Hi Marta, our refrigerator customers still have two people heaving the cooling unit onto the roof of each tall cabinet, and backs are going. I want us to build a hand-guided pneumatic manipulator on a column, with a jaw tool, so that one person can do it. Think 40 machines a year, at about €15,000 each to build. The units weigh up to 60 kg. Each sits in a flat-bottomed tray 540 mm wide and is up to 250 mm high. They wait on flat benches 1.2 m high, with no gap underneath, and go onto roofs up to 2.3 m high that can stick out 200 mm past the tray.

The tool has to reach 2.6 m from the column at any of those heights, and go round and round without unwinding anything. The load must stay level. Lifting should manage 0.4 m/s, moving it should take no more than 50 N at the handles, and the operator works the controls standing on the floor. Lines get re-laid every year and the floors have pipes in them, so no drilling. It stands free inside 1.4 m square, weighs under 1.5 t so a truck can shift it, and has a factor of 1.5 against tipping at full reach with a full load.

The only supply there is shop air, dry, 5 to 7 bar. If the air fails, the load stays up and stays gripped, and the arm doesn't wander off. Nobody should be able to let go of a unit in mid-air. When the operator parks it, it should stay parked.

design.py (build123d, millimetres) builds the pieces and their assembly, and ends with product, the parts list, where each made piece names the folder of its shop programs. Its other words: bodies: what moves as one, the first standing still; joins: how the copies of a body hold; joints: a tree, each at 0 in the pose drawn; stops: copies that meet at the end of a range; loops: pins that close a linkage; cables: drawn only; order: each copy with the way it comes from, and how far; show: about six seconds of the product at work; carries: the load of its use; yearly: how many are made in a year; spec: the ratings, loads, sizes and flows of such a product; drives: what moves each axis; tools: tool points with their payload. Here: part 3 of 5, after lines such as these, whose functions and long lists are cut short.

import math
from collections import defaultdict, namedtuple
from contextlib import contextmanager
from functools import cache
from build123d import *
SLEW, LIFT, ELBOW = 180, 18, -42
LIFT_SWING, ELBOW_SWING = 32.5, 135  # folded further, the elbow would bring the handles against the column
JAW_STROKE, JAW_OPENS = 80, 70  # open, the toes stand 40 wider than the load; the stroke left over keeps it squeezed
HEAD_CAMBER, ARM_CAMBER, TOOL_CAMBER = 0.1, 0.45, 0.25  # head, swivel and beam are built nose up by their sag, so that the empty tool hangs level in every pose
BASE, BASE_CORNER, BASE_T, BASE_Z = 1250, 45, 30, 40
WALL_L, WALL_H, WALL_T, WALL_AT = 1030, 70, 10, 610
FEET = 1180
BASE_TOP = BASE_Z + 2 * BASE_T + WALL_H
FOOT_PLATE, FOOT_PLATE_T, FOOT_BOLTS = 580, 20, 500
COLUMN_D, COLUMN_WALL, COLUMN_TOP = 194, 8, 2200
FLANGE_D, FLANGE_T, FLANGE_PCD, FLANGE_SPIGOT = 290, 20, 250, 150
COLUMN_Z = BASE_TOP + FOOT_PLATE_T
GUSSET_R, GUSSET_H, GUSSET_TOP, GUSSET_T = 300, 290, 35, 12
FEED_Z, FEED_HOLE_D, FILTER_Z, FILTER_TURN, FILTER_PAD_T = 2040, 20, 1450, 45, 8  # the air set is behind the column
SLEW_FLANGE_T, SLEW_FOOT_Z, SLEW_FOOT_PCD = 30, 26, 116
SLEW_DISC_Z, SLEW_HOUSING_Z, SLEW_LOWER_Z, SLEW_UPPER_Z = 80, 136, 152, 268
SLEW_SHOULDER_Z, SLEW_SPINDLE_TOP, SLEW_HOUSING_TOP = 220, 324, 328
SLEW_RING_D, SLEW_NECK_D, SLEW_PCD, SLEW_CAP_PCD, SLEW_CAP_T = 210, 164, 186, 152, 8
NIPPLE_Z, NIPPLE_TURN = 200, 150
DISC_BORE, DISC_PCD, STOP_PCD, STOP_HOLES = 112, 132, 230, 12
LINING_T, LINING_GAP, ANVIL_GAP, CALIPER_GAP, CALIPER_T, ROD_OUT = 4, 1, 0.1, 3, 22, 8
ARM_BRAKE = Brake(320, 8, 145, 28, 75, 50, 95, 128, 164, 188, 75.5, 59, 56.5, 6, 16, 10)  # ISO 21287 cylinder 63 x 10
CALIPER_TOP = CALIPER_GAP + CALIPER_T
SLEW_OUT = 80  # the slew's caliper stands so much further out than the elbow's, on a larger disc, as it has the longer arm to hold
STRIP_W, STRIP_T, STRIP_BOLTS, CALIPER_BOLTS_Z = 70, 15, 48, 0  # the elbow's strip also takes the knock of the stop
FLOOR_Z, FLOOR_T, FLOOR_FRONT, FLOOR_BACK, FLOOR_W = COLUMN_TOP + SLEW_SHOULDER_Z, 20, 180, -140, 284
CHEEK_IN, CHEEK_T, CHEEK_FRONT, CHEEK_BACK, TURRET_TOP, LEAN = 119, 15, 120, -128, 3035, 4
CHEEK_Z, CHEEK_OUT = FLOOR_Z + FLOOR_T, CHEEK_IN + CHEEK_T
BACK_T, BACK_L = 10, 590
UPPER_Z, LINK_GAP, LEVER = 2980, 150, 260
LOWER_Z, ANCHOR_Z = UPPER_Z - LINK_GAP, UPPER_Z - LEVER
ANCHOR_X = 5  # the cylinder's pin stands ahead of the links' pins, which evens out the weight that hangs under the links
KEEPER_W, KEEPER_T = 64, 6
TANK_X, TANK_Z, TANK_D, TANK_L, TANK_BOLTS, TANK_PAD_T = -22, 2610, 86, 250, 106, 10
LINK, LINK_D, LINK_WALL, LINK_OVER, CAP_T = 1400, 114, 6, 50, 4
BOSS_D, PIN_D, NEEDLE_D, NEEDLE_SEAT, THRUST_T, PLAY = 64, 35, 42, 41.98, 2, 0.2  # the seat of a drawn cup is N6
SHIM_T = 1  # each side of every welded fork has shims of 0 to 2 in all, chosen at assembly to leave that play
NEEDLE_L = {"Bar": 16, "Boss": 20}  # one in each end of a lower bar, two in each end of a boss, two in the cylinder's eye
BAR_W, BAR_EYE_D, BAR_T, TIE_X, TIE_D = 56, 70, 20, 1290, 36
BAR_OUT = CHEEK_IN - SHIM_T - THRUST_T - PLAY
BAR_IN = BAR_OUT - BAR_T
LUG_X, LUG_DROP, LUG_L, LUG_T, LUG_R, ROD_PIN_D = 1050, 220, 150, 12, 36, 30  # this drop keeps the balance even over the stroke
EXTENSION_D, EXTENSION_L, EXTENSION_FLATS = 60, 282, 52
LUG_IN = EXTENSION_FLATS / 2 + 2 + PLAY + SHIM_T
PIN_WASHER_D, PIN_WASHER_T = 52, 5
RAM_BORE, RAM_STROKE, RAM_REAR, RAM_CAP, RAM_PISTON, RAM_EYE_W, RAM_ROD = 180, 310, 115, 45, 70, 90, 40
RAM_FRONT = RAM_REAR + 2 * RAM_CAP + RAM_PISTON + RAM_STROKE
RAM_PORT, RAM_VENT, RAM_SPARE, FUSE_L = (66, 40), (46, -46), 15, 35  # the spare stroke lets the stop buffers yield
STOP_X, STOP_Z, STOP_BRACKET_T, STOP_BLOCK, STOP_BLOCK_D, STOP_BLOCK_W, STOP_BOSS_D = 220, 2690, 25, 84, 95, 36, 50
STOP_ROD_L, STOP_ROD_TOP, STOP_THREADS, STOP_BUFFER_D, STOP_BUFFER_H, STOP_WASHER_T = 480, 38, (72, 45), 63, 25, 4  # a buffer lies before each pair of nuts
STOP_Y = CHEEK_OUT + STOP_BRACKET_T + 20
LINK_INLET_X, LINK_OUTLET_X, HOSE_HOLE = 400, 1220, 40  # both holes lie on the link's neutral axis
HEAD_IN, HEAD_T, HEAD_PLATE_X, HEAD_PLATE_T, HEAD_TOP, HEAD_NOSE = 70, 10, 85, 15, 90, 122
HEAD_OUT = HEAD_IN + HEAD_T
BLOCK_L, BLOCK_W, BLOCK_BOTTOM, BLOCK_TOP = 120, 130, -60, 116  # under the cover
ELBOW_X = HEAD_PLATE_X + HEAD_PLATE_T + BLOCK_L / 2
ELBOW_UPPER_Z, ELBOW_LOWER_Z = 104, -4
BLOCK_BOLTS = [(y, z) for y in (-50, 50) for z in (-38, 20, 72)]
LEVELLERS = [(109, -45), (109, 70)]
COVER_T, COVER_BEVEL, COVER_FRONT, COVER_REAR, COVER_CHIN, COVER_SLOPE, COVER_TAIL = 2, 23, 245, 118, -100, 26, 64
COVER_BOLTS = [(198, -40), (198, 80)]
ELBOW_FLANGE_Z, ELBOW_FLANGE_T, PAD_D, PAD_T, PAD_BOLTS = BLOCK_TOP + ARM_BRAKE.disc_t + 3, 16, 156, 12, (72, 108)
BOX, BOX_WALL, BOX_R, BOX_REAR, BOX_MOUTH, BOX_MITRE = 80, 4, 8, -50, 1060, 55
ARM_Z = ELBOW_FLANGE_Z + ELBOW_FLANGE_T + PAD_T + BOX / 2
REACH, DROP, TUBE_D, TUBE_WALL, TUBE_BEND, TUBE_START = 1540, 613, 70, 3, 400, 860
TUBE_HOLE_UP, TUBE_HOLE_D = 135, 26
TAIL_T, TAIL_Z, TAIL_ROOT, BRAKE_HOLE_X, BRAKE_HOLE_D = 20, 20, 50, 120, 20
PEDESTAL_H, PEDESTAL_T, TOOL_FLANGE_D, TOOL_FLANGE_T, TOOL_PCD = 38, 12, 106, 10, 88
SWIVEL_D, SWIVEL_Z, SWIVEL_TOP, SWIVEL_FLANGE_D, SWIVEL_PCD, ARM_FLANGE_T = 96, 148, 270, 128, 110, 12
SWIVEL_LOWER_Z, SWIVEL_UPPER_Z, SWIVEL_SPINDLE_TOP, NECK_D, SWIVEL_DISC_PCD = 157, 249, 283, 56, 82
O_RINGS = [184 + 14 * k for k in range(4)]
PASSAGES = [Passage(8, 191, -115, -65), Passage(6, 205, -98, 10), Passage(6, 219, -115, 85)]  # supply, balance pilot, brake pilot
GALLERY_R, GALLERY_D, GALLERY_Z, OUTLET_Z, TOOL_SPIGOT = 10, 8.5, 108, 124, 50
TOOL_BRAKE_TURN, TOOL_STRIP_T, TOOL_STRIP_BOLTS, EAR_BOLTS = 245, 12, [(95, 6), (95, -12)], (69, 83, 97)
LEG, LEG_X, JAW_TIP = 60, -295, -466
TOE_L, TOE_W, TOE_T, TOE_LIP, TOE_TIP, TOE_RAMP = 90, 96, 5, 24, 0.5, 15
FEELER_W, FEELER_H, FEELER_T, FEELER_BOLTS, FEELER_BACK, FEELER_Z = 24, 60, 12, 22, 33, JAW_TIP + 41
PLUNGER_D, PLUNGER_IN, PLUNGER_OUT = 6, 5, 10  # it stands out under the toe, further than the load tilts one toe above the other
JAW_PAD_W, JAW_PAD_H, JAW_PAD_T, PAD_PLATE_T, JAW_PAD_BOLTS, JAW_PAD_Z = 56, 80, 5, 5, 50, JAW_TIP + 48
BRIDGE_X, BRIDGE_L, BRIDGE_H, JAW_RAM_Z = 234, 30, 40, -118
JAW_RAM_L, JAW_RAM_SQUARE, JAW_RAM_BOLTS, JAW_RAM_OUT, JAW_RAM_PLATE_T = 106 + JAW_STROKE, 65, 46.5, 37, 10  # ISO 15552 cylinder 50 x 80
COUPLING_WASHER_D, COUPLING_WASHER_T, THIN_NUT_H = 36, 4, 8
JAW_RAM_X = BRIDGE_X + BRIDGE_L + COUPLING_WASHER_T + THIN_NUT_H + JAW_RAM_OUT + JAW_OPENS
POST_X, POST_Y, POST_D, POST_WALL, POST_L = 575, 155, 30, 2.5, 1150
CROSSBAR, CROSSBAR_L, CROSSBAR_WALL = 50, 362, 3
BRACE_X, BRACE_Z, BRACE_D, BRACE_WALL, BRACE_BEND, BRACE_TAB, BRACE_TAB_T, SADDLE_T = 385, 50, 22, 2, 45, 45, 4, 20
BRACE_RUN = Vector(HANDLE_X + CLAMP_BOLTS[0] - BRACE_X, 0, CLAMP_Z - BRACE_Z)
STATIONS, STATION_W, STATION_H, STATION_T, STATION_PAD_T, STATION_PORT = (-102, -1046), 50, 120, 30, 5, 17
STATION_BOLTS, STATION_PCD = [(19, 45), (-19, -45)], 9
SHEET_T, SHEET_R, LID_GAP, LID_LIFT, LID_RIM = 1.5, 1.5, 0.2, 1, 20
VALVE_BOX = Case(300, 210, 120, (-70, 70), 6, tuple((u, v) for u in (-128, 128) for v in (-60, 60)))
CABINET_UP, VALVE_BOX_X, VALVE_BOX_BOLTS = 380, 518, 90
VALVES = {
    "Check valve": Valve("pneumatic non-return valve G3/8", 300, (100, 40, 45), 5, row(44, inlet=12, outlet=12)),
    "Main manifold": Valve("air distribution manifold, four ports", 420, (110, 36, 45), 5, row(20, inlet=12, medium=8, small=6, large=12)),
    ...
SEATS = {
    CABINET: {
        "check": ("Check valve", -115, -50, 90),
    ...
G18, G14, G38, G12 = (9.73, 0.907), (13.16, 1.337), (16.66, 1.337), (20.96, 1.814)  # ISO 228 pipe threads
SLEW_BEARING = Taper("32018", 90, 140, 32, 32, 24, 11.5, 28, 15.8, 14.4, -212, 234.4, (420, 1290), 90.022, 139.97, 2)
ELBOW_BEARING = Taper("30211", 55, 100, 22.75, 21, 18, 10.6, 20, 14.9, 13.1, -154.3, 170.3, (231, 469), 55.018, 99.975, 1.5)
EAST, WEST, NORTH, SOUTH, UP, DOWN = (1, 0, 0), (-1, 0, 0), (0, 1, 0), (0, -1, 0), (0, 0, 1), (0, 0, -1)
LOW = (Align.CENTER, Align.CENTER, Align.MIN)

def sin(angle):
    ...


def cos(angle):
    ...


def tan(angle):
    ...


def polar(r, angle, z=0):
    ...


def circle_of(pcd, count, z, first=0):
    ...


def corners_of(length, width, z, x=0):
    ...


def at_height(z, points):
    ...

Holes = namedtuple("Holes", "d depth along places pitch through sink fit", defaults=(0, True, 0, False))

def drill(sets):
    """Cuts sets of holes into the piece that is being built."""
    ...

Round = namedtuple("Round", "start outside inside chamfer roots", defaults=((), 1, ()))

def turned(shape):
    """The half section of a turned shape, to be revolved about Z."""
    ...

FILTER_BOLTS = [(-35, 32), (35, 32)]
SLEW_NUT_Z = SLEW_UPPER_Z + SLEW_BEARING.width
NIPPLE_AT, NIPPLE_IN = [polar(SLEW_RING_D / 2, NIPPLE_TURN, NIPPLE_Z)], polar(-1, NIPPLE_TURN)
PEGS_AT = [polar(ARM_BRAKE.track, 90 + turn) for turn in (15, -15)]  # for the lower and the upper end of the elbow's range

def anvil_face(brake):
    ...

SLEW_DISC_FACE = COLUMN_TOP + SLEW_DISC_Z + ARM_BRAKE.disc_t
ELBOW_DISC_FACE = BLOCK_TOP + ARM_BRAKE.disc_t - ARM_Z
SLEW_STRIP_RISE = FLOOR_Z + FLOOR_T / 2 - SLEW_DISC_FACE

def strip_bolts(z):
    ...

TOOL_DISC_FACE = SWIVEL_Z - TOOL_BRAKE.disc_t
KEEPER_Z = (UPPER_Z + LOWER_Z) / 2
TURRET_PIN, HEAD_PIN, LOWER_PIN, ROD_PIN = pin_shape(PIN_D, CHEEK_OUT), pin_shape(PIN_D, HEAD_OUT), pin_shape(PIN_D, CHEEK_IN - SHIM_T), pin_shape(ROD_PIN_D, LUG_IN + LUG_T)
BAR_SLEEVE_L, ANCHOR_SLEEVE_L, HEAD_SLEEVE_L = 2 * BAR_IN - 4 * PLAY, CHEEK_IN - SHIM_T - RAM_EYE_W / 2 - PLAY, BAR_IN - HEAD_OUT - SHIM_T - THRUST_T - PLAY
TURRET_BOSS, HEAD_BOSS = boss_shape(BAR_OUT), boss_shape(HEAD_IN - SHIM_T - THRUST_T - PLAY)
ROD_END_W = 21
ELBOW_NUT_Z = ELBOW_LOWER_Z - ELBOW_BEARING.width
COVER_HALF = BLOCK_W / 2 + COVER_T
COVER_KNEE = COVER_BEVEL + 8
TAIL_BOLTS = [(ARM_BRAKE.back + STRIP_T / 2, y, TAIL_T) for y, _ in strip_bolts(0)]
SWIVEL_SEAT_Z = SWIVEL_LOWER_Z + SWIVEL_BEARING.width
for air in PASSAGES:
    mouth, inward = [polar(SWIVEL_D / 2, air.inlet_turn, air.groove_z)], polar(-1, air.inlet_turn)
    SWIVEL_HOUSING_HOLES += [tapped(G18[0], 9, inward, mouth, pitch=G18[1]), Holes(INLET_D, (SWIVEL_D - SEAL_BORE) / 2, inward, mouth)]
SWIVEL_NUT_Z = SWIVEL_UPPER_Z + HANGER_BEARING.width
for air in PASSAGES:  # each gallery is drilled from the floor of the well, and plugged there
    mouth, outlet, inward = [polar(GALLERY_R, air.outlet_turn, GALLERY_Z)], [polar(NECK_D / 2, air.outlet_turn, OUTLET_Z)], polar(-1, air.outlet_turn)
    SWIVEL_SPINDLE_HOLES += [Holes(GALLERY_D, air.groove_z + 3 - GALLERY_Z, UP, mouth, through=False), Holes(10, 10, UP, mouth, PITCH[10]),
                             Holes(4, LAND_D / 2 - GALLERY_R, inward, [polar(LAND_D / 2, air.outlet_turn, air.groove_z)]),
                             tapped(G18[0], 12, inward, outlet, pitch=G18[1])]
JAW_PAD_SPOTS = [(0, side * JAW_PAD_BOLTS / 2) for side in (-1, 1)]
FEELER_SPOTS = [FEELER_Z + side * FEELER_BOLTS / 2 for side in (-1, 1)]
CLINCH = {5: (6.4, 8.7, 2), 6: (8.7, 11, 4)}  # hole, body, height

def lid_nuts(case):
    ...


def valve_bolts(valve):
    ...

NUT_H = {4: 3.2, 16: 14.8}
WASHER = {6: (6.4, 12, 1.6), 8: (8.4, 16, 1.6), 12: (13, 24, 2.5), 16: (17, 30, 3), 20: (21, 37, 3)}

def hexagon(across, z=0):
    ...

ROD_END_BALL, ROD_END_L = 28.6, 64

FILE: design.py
# ---------------------------------------------------------------- bought: cylinders, valves and fittings

def ram_vector(lift):
    """From the cylinder's pin in the turret to its pin in the lugs, at that angle of the links."""
    return Vector(LUG_X * cos(lift) + LUG_DROP * sin(lift) - ANCHOR_X, 0, LEVER + LUG_X * sin(lift) - LUG_DROP * cos(lift))


RAM_ROD_L = round(ram_vector(-LIFT_SWING).length) - EXTENSION_L - RAM_REAR - RAM_CAP - RAM_SPARE


def make_lift_cylinder():
    rim, barrel = 14, RAM_FRONT - RAM_REAR - 2 * RAM_CAP
    with BuildPart() as cylinder:
        with BuildSketch(Plane.YZ.offset(RAM_REAR), Plane.YZ.offset(RAM_FRONT - rim)):
            Circle(RAM_BORE / 2 + 4.5)
        extrude(amount=rim)
        with BuildSketch(Plane.YZ.offset(RAM_REAR + rim)):
            Circle(RAM_BORE / 2 + 3.5)
        extrude(amount=RAM_FRONT - RAM_REAR - 2 * rim)
        with BuildSketch(Plane.YZ.offset(RAM_REAR + RAM_CAP)):
            Circle(RAM_BORE / 2)
        extrude(amount=barrel, mode=Mode.SUBTRACT)
        with BuildSketch(Plane.YZ.offset(RAM_FRONT)):
            Circle(32.5)
        extrude(amount=25)
        with BuildSketch(Plane.XZ):  # the rear eye
            Circle(32)
            Rectangle(RAM_REAR, 60, align=(Align.MIN, Align.CENTER))
            Circle(NEEDLE_SEAT / 2, mode=Mode.SUBTRACT)
        extrude(amount=RAM_EYE_W / 2, both=True)
        drill([Holes(RAM_ROD + 0.1, RAM_CAP + 25, EAST, [(RAM_FRONT - RAM_CAP, 0, 0)]), Holes(G38[0], 14, EAST, [(RAM_REAR, *RAM_PORT)]), Holes(10, RAM_CAP, EAST, [(RAM_REAR, *RAM_PORT)]),
               Holes(G38[0], 14, WEST, [(RAM_FRONT, *RAM_VENT)]), Holes(10, RAM_CAP, WEST, [(RAM_FRONT, *RAM_VENT)])])
    return cylinder.part


def make_vent_silencer():
    with BuildPart() as silencer:
        revolve(turned(Round(-8, [(G38[0], 0), (17, 16, 2)])), Axis.Z)
        extrude(hexagon(20), 6)
        drill([Holes(10, 20, UP, [(0, 0, -8)])])
    return silencer.part


def make_lift_rod():
    with BuildPart() as rod:
        revolve(turned(Round(-RAM_ROD_L, [(RAM_BORE - 0.2, RAM_PISTON - RAM_ROD_L), (RAM_ROD, 0, 0), (36, 50)])), Axis.Z)
    return rod.part


def make_burst_valve():
    with BuildPart() as valve:
        revolve(turned(Round(-11, [(G38[0], 0), (22, FUSE_L)], (), 0.5)), Axis.Z)
        extrude(hexagon(24, 2), FUSE_L - 16)
        drill([Holes(G38[0], 12, DOWN, [(0, 0, FUSE_L)]), Holes(10, FUSE_L + 11, DOWN, [(0, 0, FUSE_L)])])
    return valve.part


BLOCKING_PORTS = {12: (0, 32, 24), 4: (0, 32, 38)}  # line and pilot, on a spout that swivels


def make_blocking_valve():
    with BuildPart() as valve:
        revolve(turned(Round(-11, [(G38[0], 0), (26, 46), (10, 50)])), Axis.Z)  # the last step is the bleed screw
        extrude(hexagon(27), 9)
        with Locations((0, 0, 13)):
            Box(20, 32, 30, align=(Align.CENTER, Align.MIN, Align.MIN))
        drill([Holes(d, 18, SOUTH, [spot]) for d, spot in BLOCKING_PORTS.items()])
    return valve.part


JAW_RAM_CAP = 33
JAW_RAM_PORTS = [(0, JAW_RAM_SQUARE / 2, z) for z in (-JAW_RAM_CAP / 2, JAW_RAM_CAP / 2 - JAW_RAM_L)]


def make_jaw_cylinder():
    with BuildPart() as cylinder:
        with BuildSketch(Plane.XY.offset(-JAW_RAM_CAP), Plane.XY.offset(-JAW_RAM_L)):
            RectangleRounded(JAW_RAM_SQUARE, JAW_RAM_SQUARE, 6.5)
        extrude(amount=JAW_RAM_CAP)
        with BuildSketch(Plane.XY.offset(-JAW_RAM_CAP)):
            RectangleRounded(JAW_RAM_SQUARE - 3, JAW_RAM_SQUARE - 3, 8)
            with PolarLocations(JAW_RAM_SQUARE / 2 - 1.5, 4):
                Rectangle(6, 5, mode=Mode.SUBTRACT)  # sensor slots
            Circle(25, mode=Mode.SUBTRACT)
        extrude(amount=2 * JAW_RAM_CAP - JAW_RAM_L)
        Cylinder(20, 26.8, align=LOW)
        with Locations((0, 0, -JAW_RAM_L - 4)):
            Cylinder(20, 4, align=LOW)
        drill([Holes(20.1, JAW_RAM_CAP + 27, UP, [(0, 0, -JAW_RAM_CAP)]), Holes(G14[0], 10, SOUTH, JAW_RAM_PORTS),
               Holes(8, 16, UP, corners_of(JAW_RAM_BOLTS, JAW_RAM_BOLTS, -JAW_RAM_L)), Holes(8, 16, DOWN, corners_of(JAW_RAM_BOLTS, JAW_RAM_BOLTS, 0))])
    return cylinder.part


def make_jaw_rod():
    with BuildPart() as rod:
        revolve(turned(Round(JAW_RAM_CAP - JAW_RAM_L, [(49.8, -JAW_RAM_CAP - JAW_STROKE), (20, JAW_RAM_OUT, 0), (16, JAW_RAM_OUT + 32)])), Axis.Z)
    return rod.part


SENSOR_Z = -JAW_RAM_CAP - JAW_STROKE + JAW_OPENS - 20  # it answers within 3 of the place where both pads are on the load
SENSOR_PORTS = [(18, 0, side * 5) for side in (-1, 1)]


def make_grip_sensor():
    with BuildPart() as sensor:
        Box(18, 12, 24, align=(Align.MIN, Align.CENTER, Align.CENTER))
        Box(2.8, 5, 24, align=(Align.MAX, Align.CENTER, Align.CENTER))  # its foot, which a grub screw spreads in the slot
        drill([Holes(4, 12, WEST, SENSOR_PORTS)])
    return sensor.part


FEELER_PORTS = [(side * 6, FEELER_H / 2, FEELER_T / 2) for side in (-1, 1)]
PLUNGER_TIP = JAW_TIP - TOE_T - PLUNGER_OUT - FEELER_Z


def make_feeler():
    with BuildPart() as body:
        with BuildSketch():
            RectangleRounded(FEELER_W, FEELER_H, 2)
        extrude(amount=FEELER_T)
        drill([Holes(4.5, FEELER_T, UP, [(0, z - FEELER_Z, 0) for z in FEELER_SPOTS]), Holes(4, 10, SOUTH, FEELER_PORTS),
               Holes(PLUNGER_D + 0.1, PLUNGER_IN + PLUNGER_OUT + 0.5, NORTH, [(0, -FEELER_H / 2, FEELER_T / 2)])])
    return body.part


def make_feeler_plunger():
    with BuildPart() as plunger:
        Cylinder(PLUNGER_D / 2, PLUNGER_IN - FEELER_H / 2 - PLUNGER_TIP, align=LOW)
        fillet(plunger.edges().sort_by(Axis.Z)[0], 2.5)
    return plunger.part


BRAKE_PORT_Z = 8


def make_brake_cylinder(b):
    with BuildPart() as cylinder:
        for z, size, height in ((0, b.square, 16), (16, b.square - 0.6, b.length - 32), (b.length - 16, b.square, 16)):
            with BuildSketch(Plane.XY.offset(z)):
                RectangleRounded(size, size, b.square / 10)
            extrude(amount=height)
        drill([Holes(b.screw + 0.6, b.length, UP, corners_of(b.bolts, b.bolts, 0)), Holes(b.rod + 0.1, b.length - 16, UP, [(0, 0, 0)]),
               Holes(G18[0], 7.5, SOUTH, [(0, b.square / 2, b.length - BRAKE_PORT_Z)])])
    return cylinder.part


def make_brake_rod(b):
    with BuildPart() as rod:
        revolve(turned(Round(-ROD_OUT, [(b.rod, b.length - 16)], (), 0.5)), Axis.Z)
        drill([Holes(b.stud, 14, UP, [(0, 0, -ROD_OUT)])])
    return rod.part


FITTING_AXIS, FITTING_REACH, FITTING_H = 14, 21, 20


def make_elbow_fitting(thread, tube):
    with BuildPart() as fitting:
        revolve(turned(Round(-6, [(thread, 0), (11, FITTING_AXIS)], (), 0.5)), Axis.Z)
        extrude(hexagon(thread + 3.3), 5)
        with Locations((FITTING_REACH / 2 - 3.5, 0, FITTING_AXIS)):
            Cylinder(tube / 2 + 3.4, FITTING_REACH + 7, rotation=(0, 90, 0))
        drill([Holes(tube, FITTING_REACH, WEST, [(FITTING_REACH, 0, FITTING_AXIS)]), Holes(4, FITTING_AXIS + 6, UP, [(0, 0, -6)])])
    return fitting.part


def make_straight_fitting(thread, tube):
    with BuildPart() as fitting:
        revolve(turned(Round(-6, [(thread, 0), (tube + 6, FITTING_H)], (), 0.5)), Axis.Z)
        extrude(hexagon(max(thread + 3.3, tube + 7)), 5)
        drill([Holes(tube, 17, DOWN, [(0, 0, FITTING_H)]), Holes(tube - 2, FITTING_H + 6, UP, [(0, 0, -6)])])
    return fitting.part


UNION_PORT = (0, -20, 42)


def make_union_stem():
    with BuildPart() as stem:
        revolve(turned(Round(-10, [(G38[0], 0), (18, 36)], (), 0.5)), Axis.Z)
        extrude(hexagon(22), 16)
        Hole(5)
    return stem.part


def make_union_body():
    with BuildPart() as body:
        revolve(turned(Round(16.05, [(40, 58, 2)])), Axis.Z)
        drill([Holes(18.05, 20, UP, [(0, 0, 16.05)]), Holes(10, 30, UP, [(0, 0, 16.05)]), Holes(12, 20, NORTH, [UNION_PORT])])
    return body.part


FILTER_OUTLET = (-60, 0, 36)


def make_filter_regulator():
    x, _, out = FILTER_OUTLET
    with BuildPart() as unit:
        with Locations((0, 16, 0)):
            Box(90, 56, 3, align=LOW)  # wall bracket
        with BuildSketch():
            RectangleRounded(-2 * x, 48, 6)
        extrude(amount=2 * out - 8)
        with BuildSketch(Plane.XZ):
            with Locations((-25, out)):
                Circle(22)
        extrude(amount=130)  # bowl
        with BuildSketch(Plane.XZ):
            with Locations((-14, out), (14, out)):
                Circle(13)
        extrude(amount=-70)  # knobs of the regulator and the lockable shut-off
        with Locations((-25, 0, 2 * out - 8)):
            Cylinder(20, 20, align=LOW)  # gauge
        with Locations((-x + 15, 0, out)):
            Cylinder(7, 30, rotation=(0, 90, 0))  # plug for the shop's air line
        drill([Holes(12, 18, EAST, [FILTER_OUTLET]), Holes(7, 40, WEST, [(30 - x, 0, out)]), Holes(6.6, 3, DOWN, at_height(3, FILTER_BOLTS))])
    return unit.part


TANK_AXIS = TANK_D / 2 + 4
DRAIN_X, DRAIN_BOSS_D, DRAIN_BOSS_H = 70, 18, 6  # a boss with G1/8 on the reservoir's underside
DRAIN_AT = (DRAIN_X, -TANK_D / 2 - DRAIN_BOSS_H, TANK_AXIS)


def make_reservoir():
    with BuildPart() as tank:
        with Locations((0, 0, TANK_AXIS)):
            Cylinder(TANK_D / 2, TANK_L, rotation=(0, 90, 0))
        fillet(tank.edges().filter_by(GeomType.CIRCLE), 28)
        Box(40, TANK_BOLTS + 18, 5, align=LOW)
        with Locations(Plane(DRAIN_AT, z_dir=NORTH)):
            Cylinder(DRAIN_BOSS_D / 2, 2 * DRAIN_BOSS_H, align=LOW)
        with Locations((0, 0, TANK_AXIS)):
            Cylinder(TANK_D / 2 - 2, TANK_L - 56, rotation=(0, 90, 0), mode=Mode.SUBTRACT)
        drill([Holes(8, 30, EAST, [(-TANK_L / 2, 0, TANK_AXIS)]), Holes(6.6, 5, DOWN, [(0, side * TANK_BOLTS / 2, 5) for side in (-1, 1)]),
               Holes(G18[0], 2 * DRAIN_BOSS_H, NORTH, [DRAIN_AT])])
    return tank.part


def make_drain_cock():
    with BuildPart() as cock:
        revolve(turned(Round(-6, [(G18[0], 0), (11, 20)], (), 0.5)), Axis.Z)
        extrude(hexagon(14), 6)
        with Locations((0, 0, 12)):
            Box(28, 3, 8, align=LOW)  # wings
        drill([Holes(4, 14, UP, [(0, 0, -6)]), Holes(3, 8, DOWN, [(0, 0, 20)])])  # shut, between its inlet and its outlet
    return cock.part


def make_valve(name):
    valve = VALVES[name]
    length, width, height = valve.size
    with BuildPart() as body:
        with BuildSketch():
            RectangleRounded(length, width, 3)
        extrude(amount=height)
        with Locations((0, 0, height)):
            if name == "Empty regulator":
                Cylinder(17, 34, align=LOW)  # setting knob
            if name == "Relay valve":
                Cylinder(18, 16, align=LOW)  # diaphragm dome
        if name == "Relay valve":
            with Locations((0, width / 2 + 20, height / 2)):
                Cylinder(12, 40, rotation=(90, 0, 0))  # silencer
        drill([Holes(valve.screw + 0.5, height, UP, at_height(0, valve_bolts(valve))), *[Holes(d, 12, DOWN, [(x, y, height)]) for x, y, d in valve.ports.values()]])
    return body.part


BUTTONS = [(0, -20), (0, 20)]


def make_station():
    with BuildPart() as case:
        with BuildSketch():
            RectangleRounded(STATION_W, STATION_H, 4)
        extrude(amount=STATION_T)
        chamfer(case.edges().group_by(Axis.Z)[-1], 1.5)
        drill([Holes(4.5, STATION_T, UP, at_height(0, STATION_BOLTS)), Holes(22, 12, DOWN, at_height(STATION_T, BUTTONS)),
               *[Holes(4, 10, (0, -side, 0), [(STATION_PORT + x, side * STATION_H / 2, STATION_T / 2 + z) for x, z, _ in circle_of(STATION_PCD, 3, 0)]) for side in (-1, 1)]])
    return case.part


def make_button():
    with BuildPart() as button:
        revolve(turned(Round(-12, [(22, 0), (28, 4), (22, 7)])), Axis.Z)
    return button.part


PANEL_BACK, REGULATOR_BACK = -20, -36
REGULATOR_PORTS = {"in": (-9, 4), "out": (0, 10), "gauge": (-6, -8)}


def make_gauge():
    with BuildPart() as gauge:
        revolve(turned(Round(PANEL_BACK, [(22, 0), (46, 14)])), Axis.Z)
        drill([Holes(34, 3, DOWN, [(0, 0, 14)]), Holes(4, 12, UP, [(0, 0, PANEL_BACK)])])
    return gauge.part


def make_gauge_dial():
    with BuildPart() as dial:
        Cylinder(17, 1, align=LOW)
        with Locations((0, 0, 0.7)):
            with PolarLocations(14, 11, -45, 270, endpoint=True):
                Box(3, 0.6, 1, align=LOW, mode=Mode.SUBTRACT)
        with Locations(Pos(-3, 4, 1) * Rot(0, 0, 37)):
            Box(1.2, 18, 0.6, align=LOW)
    return dial.part


def make_indicator():
    with BuildPart() as indicator:
        revolve(turned(Round(PANEL_BACK, [(22, 0), (28, 4), (20, 10, 3)])), Axis.Z)
        drill([Holes(4, 12, UP, [(0, 0, PANEL_BACK)])])
    return indicator.part


def make_load_regulator():
    with BuildPart() as regulator:
        revolve(turned(Round(REGULATOR_BACK, [(36, -SHEET_T), (22, 8), (10, 24)])), Axis.Z)
        drill([Holes(4, 12, UP, at_height(REGULATOR_BACK, REGULATOR_PORTS.values()))])
    return regulator.part


def make_regulator_knob():
    with BuildPart() as knob:
        revolve(turned(Round(9, [(50, 24, 2), (20, 34, 2)])), Axis.Z)
        with PolarLocations(29, 6):
            Cylinder(9, 80, mode=Mode.SUBTRACT)
        drill([Holes(9.92, 15, UP, [(0, 0, 9)])])
    return knob.part


# ---------------------------------------------------------------- where each copy stands, in the order of assembly

places, bodies, joins, cables, benches = defaultdict(list), defaultdict(list), [], [], [[]]
standard = {}
FASTENERS = {"Cap screw": "ISO4762", "Hex bolt": "ISO4017", "Countersunk screw": "ISO10642", "Button screw": "ISO7380", "Set screw": "ISO4026"}
SIDES = (-1, 1)
Corner = namedtuple("Corner", "body at free")  # of an air line; a free one hangs in a wide bow


def facing(point, way=UP, x=None):
    return Location(Plane(point, x_dir=x, z_dir=way))


def upright(y, x=0, z=0):
    """For a plate that stands in the XZ plane, from y toward -y."""
    return facing((x, y, z), SOUTH, EAST)


def cambered(angle):
    """Where the welding jig holds a flange at that angle to the square end of its tube; the weld fills the gap."""
    return Pos(0, 0, -TUBE_D / 2 * tan(angle)) * Rot(0, -angle, 0)


def across(side):
    return (0, side, 0)


def outward(point):
    return Vector(point[0], point[1]).normalized() * 400


def rounded(vector):
    return [round(v, 4) + 0 for v in vector]


def join(kind, piece, *others):
    joins.extend([piece, other, kind] for other in others)


class Link:
    """A body, and a frame of reference on it."""

    def __init__(self, body, frame):
        self.body, self.frame = body, frame

    def within(self, place=Location(), body=None):
        return Link(body or self.body, self.frame * place)

    def point(self, p=(0, 0, 0)):
        return rounded((self.frame * Pos(*p)).position)

    def way(self, v):
        return rounded((self.frame * Pos(*v)).position - self.frame.position)

    def add(self, piece, place=Location()):
        places[piece].append(self.frame * place)
        bodies[self.body].append(f"{piece}-{len(places[piece])}")
        return bodies[self.body][-1]

    def step(self, copies, way, travel=300):
        """One step of the assembly: the copies come from that way, or along a list of moves."""
        move = {"path": [self.way(v) for v in way]} if isinstance(way, list) else {"from": self.way(Vector(way).normalized()), "travel": travel}
        benches[-1].append({"put": list(copies), **(move if benches[-1] else {})})

    def put(self, piece, place=Location(), way=UP, travel=300):
        copy = self.add(piece, place)
        self.step([copy], way, travel)
        return copy

    def weld(self, piece, place, way, *onto, travel=300):
        copy = self.put(piece, place, way, travel)
        join("weld", copy, *onto)  # MAG fillet welds
        return copy

    def fasten(self, piece, code, points, way, travel, aside=None):
        """Where something stands over them, the fasteners come in from aside, one by one."""
        standard[piece] = {"bought": code}
        copies = [self.add(piece, facing(p, way)) for p in points]
        if aside:
            for copy, p in zip(copies, points):
                self.step([copy], [Vector(way) * travel, aside(p)])
        else:
            self.step(copies, way, travel)
        return copies

    def screw(self, kind, d, length, points, way, aside=None):
        return self.fasten(f"{kind} M{d}x{length}", f"{FASTENERS[kind]} M{d}x{length}", points, way, length + 15, aside)

    def washers(self, d, points, way, aside=None):
        return self.fasten(f"Washer M{d}", f"ISO7089 M{d}", points, way, 40, aside)

    def nuts(self, d, points, way, travel=40, aside=None):
        return self.fasten(f"Nut M{d}", f"ISO4032 M{d}", points, way, travel, aside)

    def thin_nuts(self, d, points, way, travel=40, pitch=""):
        return self.fasten(f"Thin nut M{d}{pitch}", f"ISO4035 M{d}{pitch}", points, way, travel)

    @contextmanager
    def bench(self, name, way=UP, travel=400):
        """What is put inside is built aside, and then comes in as one."""
        benches.append([])
        yield
        steps = benches.pop()
        benches[-1].append({"group": name, "steps": steps})
        self.step(["@" + name], way, travel)

    def run(self, *corners):
        return [Corner(self.body, Vector(self.point(p)), False) for p in corners]

    def loop(self, *corners):
        return [c._replace(free=True) for c in self.run(*corners)]


frame = Link("frame", Location())
turret = Link("turret", Rot(0, 0, SLEW))
upper = turret.within(Pos(0, 0, UPPER_Z) * Rot(0, -LIFT, 0), "upper link")
lower = turret.within(Pos(0, 0, LOWER_Z) * Rot(0, -LIFT, 0), "lower link")
head_pins = upper.within(Pos(LINK, 0, 0) * Rot(0, LIFT, 0), "head")
head = head_pins.within(Rot(0, -HEAD_CAMBER, 0))
arm = head.within(Pos(ELBOW_X, 0, ARM_Z) * Rot(0, 0, ELBOW), "arm")
swivel = arm.within(Pos(REACH, 0, -DROP) * cambered(ARM_CAMBER) * Pos(0, 0, -ARM_FLANGE_T - SWIVEL_TOP))
swivel_turning = swivel.within(Rot(0, 0, -SLEW - ELBOW), "tool")

tool = swivel_turning.within(Pos(0, 0, PEDESTAL_H) * cambered(TOOL_CAMBER) * Pos(0, 0, -PEDESTAL_H))
jaw = tool.within(body="jaw")


def slope(vector):
    return math.degrees(math.atan2(vector.Z, vector.X))


def stop_vector(lift):
    """From the stop block to the eye of the stop rod."""
    return Vector(STOP_X * (cos(lift) - 1), 0, UPPER_Z - STOP_Z + STOP_X * sin(lift))


barrel = turret.within(Pos(ANCHOR_X, 0, ANCHOR_Z) * Rot(0, -slope(ram_vector(LIFT)), 0), "barrel")
piston = barrel.within(facing((ram_vector(LIFT).length - EXTENSION_L, 0, 0), EAST, DOWN), "piston")
stop_block = turret.within(facing((STOP_X, STOP_Y, STOP_Z), stop_vector(LIFT), NORTH), "stop block")
stop_rod = stop_block.within(Pos(0, 0, stop_vector(LIFT).length) * Rot(0, 0, -90), "stop rod")
back = turret.within(Pos(CHEEK_BACK, 0, CHEEK_Z) * Rot(0, LEAN, 0) * facing((0, 0, CABINET_UP + BACK_T * tan(LEAN)), WEST, SOUTH))
valve_box = tool.within(facing((VALVE_BOX_X, 0, CROSSBAR + VALVE_BOX.height / 2), EAST, NORTH))
slew_brake = turret.within(Pos(0, 0, SLEW_DISC_FACE) * Rot(0, 0, 180) * Pos(SLEW_OUT, 0, 0))
elbow_brake = arm.within(Pos(0, 0, ELBOW_DISC_FACE) * Rot(0, 0, -90))
tool_ear = swivel_turning.within(Rot(0, 0, TOOL_BRAKE_TURN))
tool_brake = tool_ear.within(facing((0, 0, TOOL_DISC_FACE), DOWN, EAST))
brakes, valves, feelers = {}, {}, {}


def fit_bearing(name, outer, inner, place, way, housing, spindle):
    cup, cone = outer.add(name + " cup", place), inner.add(name + " cone", place)
    outer.step([cup, cone], way)
    join("press", cup, housing)
    join("press", cone, spindle)


def fit_needles(link, size, x, y, side, seat):
    """A needle bearing, packed with grease, just under the face at y."""
    place = facing((x, y - side * 0.5, 0), across(-side))
    cup = link.add(size + " needle cup", place)
    link.step([cup, link.add(size + " needle cage", place)], across(side), 60)
    join("press", cup, seat)


def fit_thrust_washer(link, x, y, side, face):
    """It is bonded to the link, so that only the shims are loose while the pin goes in."""
    join("glue", link.put("Thrust washer", facing((x, y, 0), across(side)), across(side), 60), face)


def fit_shims(link, x, y, z, way, bore=PIN_D):
    """One each side, against the faces at y; they are slid in as the pin reaches them."""
    for side in SIDES:
        link.put(f"Shim {bore}", facing((x, side * y, z), across(-side)), way, 150)


def close_pin(link, x, y, z, side):
    link.put("Pin washer", facing((x, y, z), across(side)), across(side), 60)
    link.screw("Hex bolt", 12, 25, [(x, y + side * PIN_WASHER_T, z)], across(side))


def fit_brake(name, link, b, size, disc, spout, port_turn=0):
    """A caliper with its cylinder and linings, pushed over the rim of the disc."""
    shoe_body, axis = link.within(body=name + " shoe"), Pos(b.track, 0, 0)
    top = link.within(axis * Pos(0, 0, CALIPER_TOP) * Rot(0, 0, port_turn))
    with link.bench(name, EAST, 200):
        caliper = link.put(size + " caliper")
        join("glue", link.put(size + " lining", axis * Pos(0, 0, anvil_face(b))), caliper)
        with link.bench(name + " cylinder"):
            cylinder, rod = top.add(size + " brake cylinder"), top.within(body=shoe_body.body).add(size + " brake rod")
            link.step([cylinder, rod], UP)
            shoe_copy = shoe_body.put(size + " shoe", axis, DOWN, 60)
            lining = shoe_body.put(size + " lining", axis * Pos(0, 0, LINING_GAP), DOWN, 60)
            join("glue", lining, shoe_copy)
        top.screw("Cap screw", b.screw, round(b.length + 10, -1), corners_of(b.bolts, b.bolts, b.length), UP)
        port = facing((0, b.square / 2, b.length - BRAKE_PORT_Z), NORTH, spout)
        top.put("Elbow 6", port, NORTH, 40)
    brakes[name] = {"link": link, "by": [cylinder, rod], "stop": [lining, disc], "port": top.within(port), "size": b}


def fit_valves(link, case):
    for role, (name, u, v, turn) in SEATS[case].items():
        valve, seat = VALVES[name], link.within(Pos(u, v, SHEET_T + case.plate_t) * Rot(0, 0, turn))
        seat.put(name)
        seat.screw("Cap screw", valve.screw, valve.size[2] + 5, at_height(valve.size[2], valve_bolts(valve)), UP)
        valves[role] = (link, seat, valve)


def fit_tray(link, name, tray):
    """The tray, with a clinch nut or a grommet in each hole of its walls."""
    copy = link.put(name)
    for (a, b, _), holes in tray.walls.items():
        for d, along, out in holes:
            inward = (-a, -b, 0)
            outside = Vector(a * tray.width / 2, along, out) if a else Vector(along, b * tray.height / 2, out)
            thread = next((m for m, nut in CLINCH.items() if nut[0] == d), None)
            if thread:
                join("press", link.fasten(f"Clinch nut M{thread}", f"CLINCH M{thread}", [outside + Vector(inward) * SHEET_T], inward, 20)[0], copy)
            else:
                join("snap", link.put(f"Grommet {d}", facing(outside, inward), (a, b, 0), 20), copy)


def lid_place(case):
    return facing((0, 0, case.depth + LID_LIFT + SHEET_T), DOWN, WEST)


def screw_lid(link, case):
    for side in SIDES:
        link.screw("Button screw", 5, 8, [(side * (case.width / 2 + LID_GAP + SHEET_T), v, out) for _, v, out in lid_nuts(case)], (side, 0, 0))


# Base
with frame.bench("base"):
    bottom = frame.put("Base bottom", Pos(0, 0, BASE_Z))
    walls = [frame.weld("Base wall", facing(polar(WALL_AT, turn, BASE_Z + BASE_T + WALL_H / 2), polar(1, turn), polar(1, turn + 90)), UP, bottom) for turn in (0, 90, 180, 270)]
    frame.weld("Base top", Pos(0, 0, BASE_TOP - BASE_T), UP, *walls)
    for x, y, _ in corners_of(FEET, FEET, 0):
        frame.step([frame.add("Foot stud", Pos(x, y, 0)), frame.add("Foot base", Pos(x, y, 0))], DOWN, 150)
    frame.nuts(16, corners_of(FEET, FEET, BASE_Z + BASE_T), UP, 48, outward)

# Column
filter_seat = frame.within(facing(polar(COLUMN_D / 2 + FILTER_PAD_T, FILTER_TURN, FILTER_Z), polar(1, FILTER_TURN), polar(1, FILTER_TURN + 90)))
with frame.bench("column"):
    plate = frame.put("Foot plate", Pos(0, 0, BASE_TOP))
    column = frame.weld("Column", Pos(0, 0, COLUMN_Z) * Rot(0, 0, FILTER_TURN - 90), UP, plate)
    for turn in (45, 135, 225, 315):
        frame.weld("Gusset", Rot(0, 0, turn) * upright(GUSSET_T / 2, z=COLUMN_Z), polar(1, turn, 1), plate, column)
    frame.weld("Column flange", Pos(0, 0, COLUMN_TOP - FLANGE_T), UP, column)
    filter_seat.weld("Filter pad", Pos(0, 0, -FILTER_PAD_T), UP, column)
frame.washers(20, corners_of(FOOT_BOLTS, FOOT_BOLTS, COLUMN_Z), UP)
frame.screw("Hex bolt", 20, 50, corners_of(FOOT_BOLTS, FOOT_BOLTS, COLUMN_Z + WASHER[20][2]), UP)
join("snap", frame.put("Column grommet", Pos(0, 0, FEED_Z) * Rot(0, 0, FILTER_TURN - 90), polar(1, FILTER_TURN - 90), 40), column)
filter_seat.put("Filter regulator")
filter_seat.screw("Cap screw", 6, 10, at_height(3, FILTER_BOLTS), UP)

# Slew joint
post = frame.within(Pos(0, 0, COLUMN_TOP))
hub = turret.within(Pos(0, 0, COLUMN_TOP))
with post.bench("slew spindle"):
    post.put("Slew flange")
    spindle = post.put("Slew spindle")
    post.screw("Cap screw", 12, 50, circle_of(SLEW_FOOT_PCD, 8, -5, 22.5), DOWN)
    post.put("Feed fitting", facing((0, 0, SLEW_FOOT_Z), DOWN), DOWN, 80)
post.screw("Cap screw", 16, 70, circle_of(FLANGE_PCD, 8, SLEW_FLANGE_T, 22.5), UP)
post.washers(16, circle_of(FLANGE_PCD, 8, -FLANGE_T, 22.5), DOWN, outward)
post.nuts(16, circle_of(FLANGE_PCD, 8, -FLANGE_T - WASHER[16][2], 22.5), DOWN, aside=outward)
slew_disc = post.put("Arm disc", Pos(0, 0, SLEW_DISC_Z))
post.screw("Countersunk screw", 8, 20, circle_of(DISC_PCD, 4, SLEW_DISC_Z + ARM_BRAKE.disc_t - 0.1, 45), UP)
with hub.bench("slew housing"):
    housing = hub.put("Slew housing")
    fit_bearing("Slew bearing", hub, post, facing((0, 0, SLEW_LOWER_Z + SLEW_BEARING.width), DOWN), DOWN, housing, spindle)
    hub.put("Grease nipple", facing(NIPPLE_AT[0], polar(1, NIPPLE_TURN)), polar(1, NIPPLE_TURN), 30)
    join("press", hub.put("Slew seal", Pos(0, 0, SLEW_HOUSING_Z + 1), DOWN), housing)
fit_bearing("Slew bearing", hub, post, Pos(0, 0, SLEW_UPPER_Z), UP, housing, spindle)
post.put("Slew locknut", Pos(0, 0, SLEW_NUT_Z))
slew_cap = hub.put("Slew cap", Pos(0, 0, SLEW_HOUSING_TOP))
join("glue", hub.put("Union gasket", Pos(0, 0, SLEW_HOUSING_TOP + SLEW_CAP_T)), slew_cap)  # the union squeezes it by a third, and shuts the upper bearing in
hub.screw("Cap screw", 5, 16, circle_of(SLEW_CAP_PCD, 4, SLEW_HOUSING_TOP + SLEW_CAP_T, 45), UP)
union = hub.within(Pos(0, 0, SLEW_SPINDLE_TOP))
post.step([post.add("Union stem", Pos(0, 0, SLEW_SPINDLE_TOP)), union.add("Union body")], UP)

# Turret
tank = turret.within(upright(-CHEEK_OUT - TANK_PAD_T, TANK_X, TANK_Z))
with turret.bench("turret"):
    floor = turret.put("Turret floor", Pos(0, 0, FLOOR_Z))
    cheeks = [turret.weld("Turret cheek", upright(y, z=CHEEK_Z), UP, floor) for y in (-CHEEK_IN, CHEEK_OUT)]
    turret_back = back.weld("Turret back", Pos(0, 0, -BACK_T), (0, 0.2, 1), floor, *cheeks)
    bracket = turret.weld("Stop bracket", facing((STOP_X, CHEEK_OUT, STOP_Z), NORTH, EAST), NORTH, cheeks[1])
    tank.weld("Tank pad", Pos(0, 0, -TANK_PAD_T), UP, cheeks[0])
turret.fasten("Cap screw M10x40", "ISO4762 M10x40", circle_of(SLEW_PCD, 12, CHEEK_Z, 15), UP, 220, lambda _: (400, 0, 0))


def fit_strip(link, piece, *rows):
    strip = link.within(facing((ARM_BRAKE.back, 0, 0), EAST, NORTH))
    strip.put(piece)
    for z in rows:
        strip.washers(8, at_height(STRIP_T, strip_bolts(z)), UP)
        strip.screw("Cap screw", 8, 30, at_height(STRIP_T + WASHER[8][2], strip_bolts(z)), UP)


fit_brake("slew brake", slew_brake, ARM_BRAKE, "Arm", slew_disc, UP)
fit_strip(slew_brake, "Slew strip", CALIPER_BOLTS_Z, SLEW_STRIP_RISE)

# Upper link
with upper.bench("upper link", EAST):
    tube = upper.put("Upper tube")
    bosses = [upper.weld(piece, facing((x, 0, 0), NORTH), NORTH, tube) for piece, x in (("Turret boss", 0), ("Head boss", LINK))]
    upper.weld("Stop boss", facing((STOP_X, 0, 0), NORTH), NORTH, tube)
    upper.weld("Tube cap", facing((-LINK_OVER, 0, 0), EAST), WEST, tube)
    upper.weld("Tube cap", facing((LINK + LINK_OVER, 0, 0), WEST), EAST, tube)
    for y in (-LUG_IN, LUG_IN + LUG_T):
        upper.weld("Rod lug", upright(y, LUG_X), DOWN, tube)
    for boss, shape, x in zip(bosses, (TURRET_BOSS, HEAD_BOSS), (0, LINK)):
        for side in SIDES:
            for depth in (NEEDLE_L["Boss"] + 0.5, 0):
                fit_needles(upper, "Boss", x, -side * (shape.start + depth), side, boss)
            fit_thrust_washer(upper, x, -side * shape.start, side, boss)
    for x in (LINK_INLET_X, LINK_OUTLET_X):
        join("snap", upper.put("Link grommet", facing((x, 0, 0), EAST, SOUTH), SOUTH, 40), tube)
fit_shims(turret, 0, CHEEK_IN, UPPER_Z, UP)
turret.put("Turret pin", facing((0, 0, UPPER_Z), NORTH), SOUTH)

# Lower link
with lower.bench("lower link", (1, 0, -0.3)):
    lower.put("Bar tie", facing((TIE_X, 0, 0), NORTH))
    for side in SIDES:
        bar = lower.put("Lower bar", facing((0, side * BAR_IN, 0), across(side), EAST), across(side))
        lower.washers(12, [(TIE_X, side * BAR_OUT, 0)], across(side))
        lower.screw("Hex bolt", 12, 45, [(TIE_X, side * (BAR_OUT + WASHER[12][2]), 0)], across(side))
        for x in (0, LINK):
            fit_needles(lower, "Bar", x, side * (BAR_OUT - 1.5), side, bar)
            fit_thrust_washer(lower, x, side * BAR_OUT, side, bar)
        fit_thrust_washer(lower, LINK, side * BAR_IN, -side, bar)
turret.put("Bar sleeve", facing((0, -BAR_SLEEVE_L / 2, LOWER_Z), NORTH), (1, 0, -0.5))
fit_shims(turret, 0, CHEEK_IN, LOWER_Z, (1, 0, -0.5))
turret.put("Turret pin", facing((0, 0, LOWER_Z), NORTH), SOUTH)
for side in SIDES:
    turret.put("Keeper", facing((0, side * CHEEK_OUT, KEEPER_Z), across(side), EAST), across(side))
    turret.screw("Cap screw", 12, 25, [(0, side * (CHEEK_OUT + KEEPER_T), z) for z in (UPPER_Z, LOWER_Z)], across(side))
    turret.screw("Cap screw", 8, 20, [(0, side * (CHEEK_OUT + KEEPER_T), KEEPER_Z)], across(side))

# Head and elbow
elbow = head.within(Pos(ELBOW_X, 0, 0))
elbow_turning = arm.within(Pos(0, 0, -ARM_Z))
with head.bench("head", EAST):
    plate = head.put("Head plate", facing((HEAD_PLATE_X, 0, 0), EAST, NORTH))
    for side, y in zip(SIDES, (-HEAD_IN, HEAD_OUT)):
        head.weld("Head cheek", upright(y), across(side), plate)
    block = elbow.put("Elbow block", way=EAST)
    head.screw("Cap screw", 12, 35, [(HEAD_PLATE_X, y, z) for y, z in BLOCK_BOLTS], WEST)
    for side in SIDES:  # the levelling screws set the elbow's axis upright
        head.screw("Set screw", 10, 25, [(x, side * (BLOCK_W / 2 + 25), z) for x, z in LEVELLERS], across(side))
        head.thin_nuts(10, [(x, side * HEAD_OUT, z) for x, z in LEVELLERS], across(side))
    fit_bearing("Elbow bearing", elbow, elbow.within(body="arm"), Pos(0, 0, ELBOW_UPPER_Z - ELBOW_BEARING.width), UP, block, "Elbow spindle-1")
    join("press", elbow.put("Elbow top seal", facing((0, 0, BLOCK_TOP - 1), DOWN)), block)
    elbow_disc = elbow.put("Elbow disc", Pos(0, 0, BLOCK_TOP))
    elbow.screw("Countersunk screw", 8, 20, circle_of(DISC_PCD, 4, BLOCK_TOP + ARM_BRAKE.disc_t - 0.1, 45), UP)
    peg_sleeves = []
    for x, y, _ in PEGS_AT:
        peg = elbow.put("Stop peg", Pos(x, y, BLOCK_TOP + ARM_BRAKE.disc_t))
        elbow.screw("Hex bolt", 12, 30, [(x, y, BLOCK_TOP)], DOWN)
        peg_sleeves.append(elbow.put("Peg sleeve", Pos(x, y, BLOCK_TOP + ARM_BRAKE.disc_t)))
        join("press", peg_sleeves[-1], peg)
    elbow_turning.put("Elbow spindle")
    fit_bearing("Elbow bearing", elbow, elbow.within(body="arm"), facing((0, 0, ELBOW_LOWER_Z), DOWN), DOWN, block, "Elbow spindle-1")
    elbow_turning.put("Elbow locknut", facing((0, 0, ELBOW_NUT_Z), DOWN), DOWN)
    join("press", elbow.put("Elbow bottom seal", Pos(0, 0, BLOCK_BOTTOM + 1), DOWN), block)
fit_shims(head, 0, HEAD_IN, 0, (-1, 0, 0.6))
for side in SIDES:
    head_pins.put("Head sleeve", facing((0, side * (HEAD_OUT + SHIM_T), -LINK_GAP), across(side)), DOWN, 150)
fit_shims(head_pins, 0, HEAD_OUT + SHIM_T, -LINK_GAP, DOWN)
head.put("Head pin", facing((0, 0, 0), NORTH), SOUTH)
head_pins.put("Lower pin", facing((0, 0, -LINK_GAP), NORTH), SOUTH)
for side in SIDES:
    close_pin(head, 0, side * HEAD_OUT, 0, side)
    close_pin(head_pins, 0, -side * LOWER_PIN.start, -LINK_GAP, side)
with head.bench("cover", EAST):
    cover = head.put("Head cover", facing((COVER_FRONT, 0, 0), WEST, SOUTH))
    head.weld("Cover floor", Pos(COVER_FRONT - COVER_KNEE, 0, COVER_CHIN) * Rot(0, -COVER_SLOPE, 0) * facing((0, 0, COVER_T), DOWN, NORTH), DOWN, cover)
for side in SIDES:
    head.screw("Button screw", 5, 10, [(x, side * COVER_HALF, z) for x, z in COVER_BOLTS], across(side))

# Travel stop: the rod slides through the block until a buffer meets it
STOP_HIGH, STOP_LOW = STOP_BLOCK / 2 - stop_vector(-LIFT_SWING).length, -STOP_BLOCK / 2 - stop_vector(LIFT_SWING).length


def fit_stop(z, way):
    """A buffer, bonded between two washers and pushed on the rod, and the nut and locknut behind it."""
    stop, back = stop_rod.within(facing((0, 0, z), way)), STOP_WASHER_T + STOP_BUFFER_H
    with stop.bench(f"{'upper' if way == UP else 'lower'} buffer", UP, 150):
        washer, buffer = stop.put("Stop washer"), stop.put("Stop buffer", Pos(0, 0, STOP_WASHER_T))
        join("glue", buffer, washer, stop.put("Stop washer", Pos(0, 0, back)))
    join("press", buffer, "Stop rod-1")
    stop.nuts(16, [(0, 0, back + STOP_WASHER_T)], UP, 100)
    stop.thin_nuts(16, [(0, 0, back + STOP_WASHER_T + NUT_H[16])], UP, 100)
    return washer


join("press", turret.put("Stop bush", facing((STOP_X, CHEEK_OUT + STOP_BRACKET_T, STOP_Z), NORTH), NORTH, 60), bracket)
with turret.bench("travel stop", NORTH, 200):
    stop_rod.put("Stop rod", Pos(0, 0, -STOP_ROD_TOP))
    high_stop = fit_stop(STOP_HIGH, UP)
    stop_rod.thin_nuts(16, [(0, 0, -ROD_END_L - THIN_NUT_H)], UP, 80)
    stop_rod.step([stop_rod.add("Rod end"), upper.add("Rod end ball", facing((STOP_X, STOP_Y, 0), NORTH))], UP, 80)
    stop_block.put("Stop block", facing((0, 0, 0), EAST, NORTH), DOWN, 260)
    low_stop = fit_stop(STOP_LOW, DOWN)
close_pin(turret.within(body="stop block"), STOP_X, CHEEK_OUT - PLAY, STOP_Z, -1)
upper.screw("Cap screw", 16, 45, [(STOP_X, STOP_Y + ROD_END_W / 2, 0)], NORTH)

# Balance cylinder
with barrel.bench("balance cylinder", [(0, 0, -50), (500, 0, -300)]):
    barrel.step([lift_cylinder := barrel.add("Lift cylinder"), piston.add("Lift rod")], UP)
    extension = piston.put("Rod extension", travel=100)
    for side in SIDES:
        join("press", piston.put("Rod bush", facing((0, side * EXTENSION_FLATS / 2, EXTENSION_L), across(side)), across(side), 60), extension)
        fit_needles(barrel, "Boss", 0, side * RAM_EYE_W / 2, side, lift_cylinder)
    barrel.put("Burst valve", facing((RAM_REAR, *RAM_PORT), WEST, NORTH), WEST, 100)
    blocking = barrel.within(facing((RAM_REAR - FUSE_L, *RAM_PORT), WEST, NORTH))
    blocking.put("Blocking valve", travel=100)
    barrel.put("Vent silencer", facing((RAM_FRONT, *RAM_VENT), EAST), EAST, 40)
fit_shims(upper, LUG_X, LUG_IN, -LUG_DROP, DOWN, ROD_PIN_D)
upper.put("Rod pin", facing((LUG_X, 0, -LUG_DROP), NORTH), SOUTH, 150)
for side in SIDES:
    turret.put("Anchor sleeve", facing((ANCHOR_X, side * (CHEEK_IN - SHIM_T), ANCHOR_Z), across(-side)), (0.3, 0, -1), 130)
fit_shims(turret, ANCHOR_X, CHEEK_IN, ANCHOR_Z, (0.5, 0, -1))
turret.put("Turret pin", facing((ANCHOR_X, 0, ANCHOR_Z), NORTH), SOUTH)
for side in SIDES:
    close_pin(turret, ANCHOR_X, side * CHEEK_OUT, ANCHOR_Z, side)
    close_pin(upper, LUG_X, side * (LUG_IN + LUG_T), -LUG_DROP, side)

# Terminal arm
with arm.bench("terminal arm"):
    box = arm.put("Arm box")
    mouth = arm.weld("Mouth plate", facing((BOX_MOUTH, 0, 0), (cos(BOX_MITRE), 0, sin(BOX_MITRE)), (sin(BOX_MITRE), 0, -cos(BOX_MITRE))), EAST, box)
    tube = arm.weld("Arm tube", Location(), EAST, mouth, box)
    swivel.weld("Arm flange", Pos(0, 0, SWIVEL_TOP), DOWN, tube)
    arm.weld("Arm pad", Pos(0, 0, -BOX / 2 - PAD_T), DOWN, box)
    arm.weld("Box cap", facing((BOX_REAR, 0, 0), WEST, NORTH), WEST, box)
    tail = arm.within(Pos(0, 0, TAIL_Z) * Rot(0, 0, -90))
    tail.weld("Arm tail", Location(), EAST, box)
arm.screw("Cap screw", 12, 25, corners_of(*PAD_BOLTS, -BOX / 2), UP)
join("snap", arm.put("Grommet 20", facing((BRAKE_HOLE_X, -BOX / 2, 0), NORTH), SOUTH, 30), box)
join("snap", arm.put("Arm grommet", Pos(REACH, 0, TUBE_HOLE_UP - DROP) * Rot(0, 0, 180), WEST, 40), tube)
fit_brake("elbow brake", elbow_brake, ARM_BRAKE, "Arm", elbow_disc, WEST)
fit_strip(elbow_brake, "Elbow strip", CALIPER_BOLTS_Z)
tail.screw("Cap screw", 8, 35, TAIL_BOLTS, UP)

# Swivel
inlets = [swivel.within(facing(polar(SWIVEL_D / 2 + 0.2, air.inlet_turn, air.groove_z), polar(1, air.inlet_turn), polar(1, air.inlet_turn + 90))) for air in PASSAGES]
outlets = [swivel_turning.within(facing(polar(NECK_D / 2 + 0.2, air.outlet_turn, OUTLET_Z), polar(1, air.outlet_turn), polar(-sin(air.outlet_turn), air.outlet_turn + 90, -0.45))) for air in PASSAGES]
with swivel.bench("swivel", DOWN):
    housing = swivel.put("Swivel housing")
    lower_seat = facing((0, 0, SWIVEL_SEAT_Z), DOWN)
    join("press", swivel.put("Swivel bearing cup", lower_seat, DOWN), housing)
    # The cone is pressed on with a sleeve while the spindle stands on its flange; disc and seal do not pass over it, and go on first.
    # The disc, backed under its rim, then pushes the seal into the housing, so that no force goes through the rollers.
    with swivel_turning.bench("swivel spindle", DOWN):
        swivel_spindle = swivel_turning.put("Swivel spindle")
        swivel_turning.fasten("Set screw M10x8", "ISO4026 M10x8", [polar(GALLERY_R, air.outlet_turn, GALLERY_Z) for air in PASSAGES], DOWN, 100)  # set in sealant
        tool_disc = swivel.put("Tool disc", facing((0, 0, SWIVEL_Z), DOWN, EAST))
        join("press", swivel.put("Swivel seal", Pos(0, 0, SWIVEL_Z)), housing)
        join("press", swivel_turning.put("Swivel bearing cone", lower_seat), swivel_spindle)
        for z in O_RINGS:
            swivel_turning.put("O ring", Pos(0, 0, z), UP, 120)
    swivel.screw("Countersunk screw", 5, 16, circle_of(SWIVEL_DISC_PCD, 4, TOOL_DISC_FACE + 0.1, 45), DOWN, outward)
    fit_bearing("Hanger bearing", swivel, swivel_turning, Pos(0, 0, SWIVEL_UPPER_Z), UP, housing, "Swivel spindle-1")
    swivel_turning.put("Swivel locknut", Pos(0, 0, SWIVEL_NUT_Z))
    for air, inlet in zip(PASSAGES, inlets):
        inlet.put(f"Fitting {air.tube}", travel=40)
swivel.screw("Cap screw", 8, 30, circle_of(SWIVEL_PCD, 6, SWIVEL_TOP + ARM_FLANGE_T, 30), UP, outward)

# Tool
posts = [tool.within(Pos(POST_X, side * POST_Y, 0) * Rot(0, 0, side * 45)) for side in SIDES]
stations = {(side, face): [tool.within(facing((POST_X + face * POST_D / 2, side * POST_Y, z), (face, 0, 0), across(-side * face))) for z in STATIONS] for side, face in ((-1, 1), (1, 1), (-1, -1))}
brace = tool.within(facing((BRACE_X, 0, BRACE_Z), BRACE_RUN.cross(Vector(NORTH)), BRACE_RUN))
jaw_ram = tool.within(facing((JAW_RAM_X, 0, JAW_RAM_Z), WEST, NORTH))
sensor = jaw_ram.within(Pos(JAW_RAM_SQUARE / 2 - 1.5, 0, SENSOR_Z))
panel = valve_box.within(Pos(0, 0, VALVE_BOX.depth + LID_LIFT + SHEET_T))
jaw_ports = [jaw_ram.within(facing(p, NORTH, EAST if k else DOWN)) for k, p in enumerate(JAW_RAM_PORTS)]


def fit_pad(link, x, way):
    pad = link.within(facing((x, 0, JAW_PAD_Z), way, NORTH))
    with pad.bench(link.body + " pad", UP, 100):
        plate = pad.put("Pad plate")
        join("glue", pad.put("Jaw pad", Pos(0, 0, PAD_PLATE_T)), plate)
    pad.screw("Countersunk screw", 4, 10, at_height(PAD_PLATE_T - 0.1, JAW_PAD_SPOTS), UP)


def fit_feeler(link, name, x, y):
    """A plunger valve on the face at y, that answers when the toe beside it stands on something."""
    seat, plunger = link.within(facing((x, y, FEELER_Z), NORTH, WEST)), link.within(Pos(x, y + FEELER_T / 2, FEELER_Z), name)
    link.step([seat.add("Feeler"), plunger.add("Feeler plunger", Pos(0, 0, PLUNGER_TIP))], [(0, 0, 20), (100 if x > 0 else -100, 0, 0)])
    feelers[name] = (link, seat, plunger)
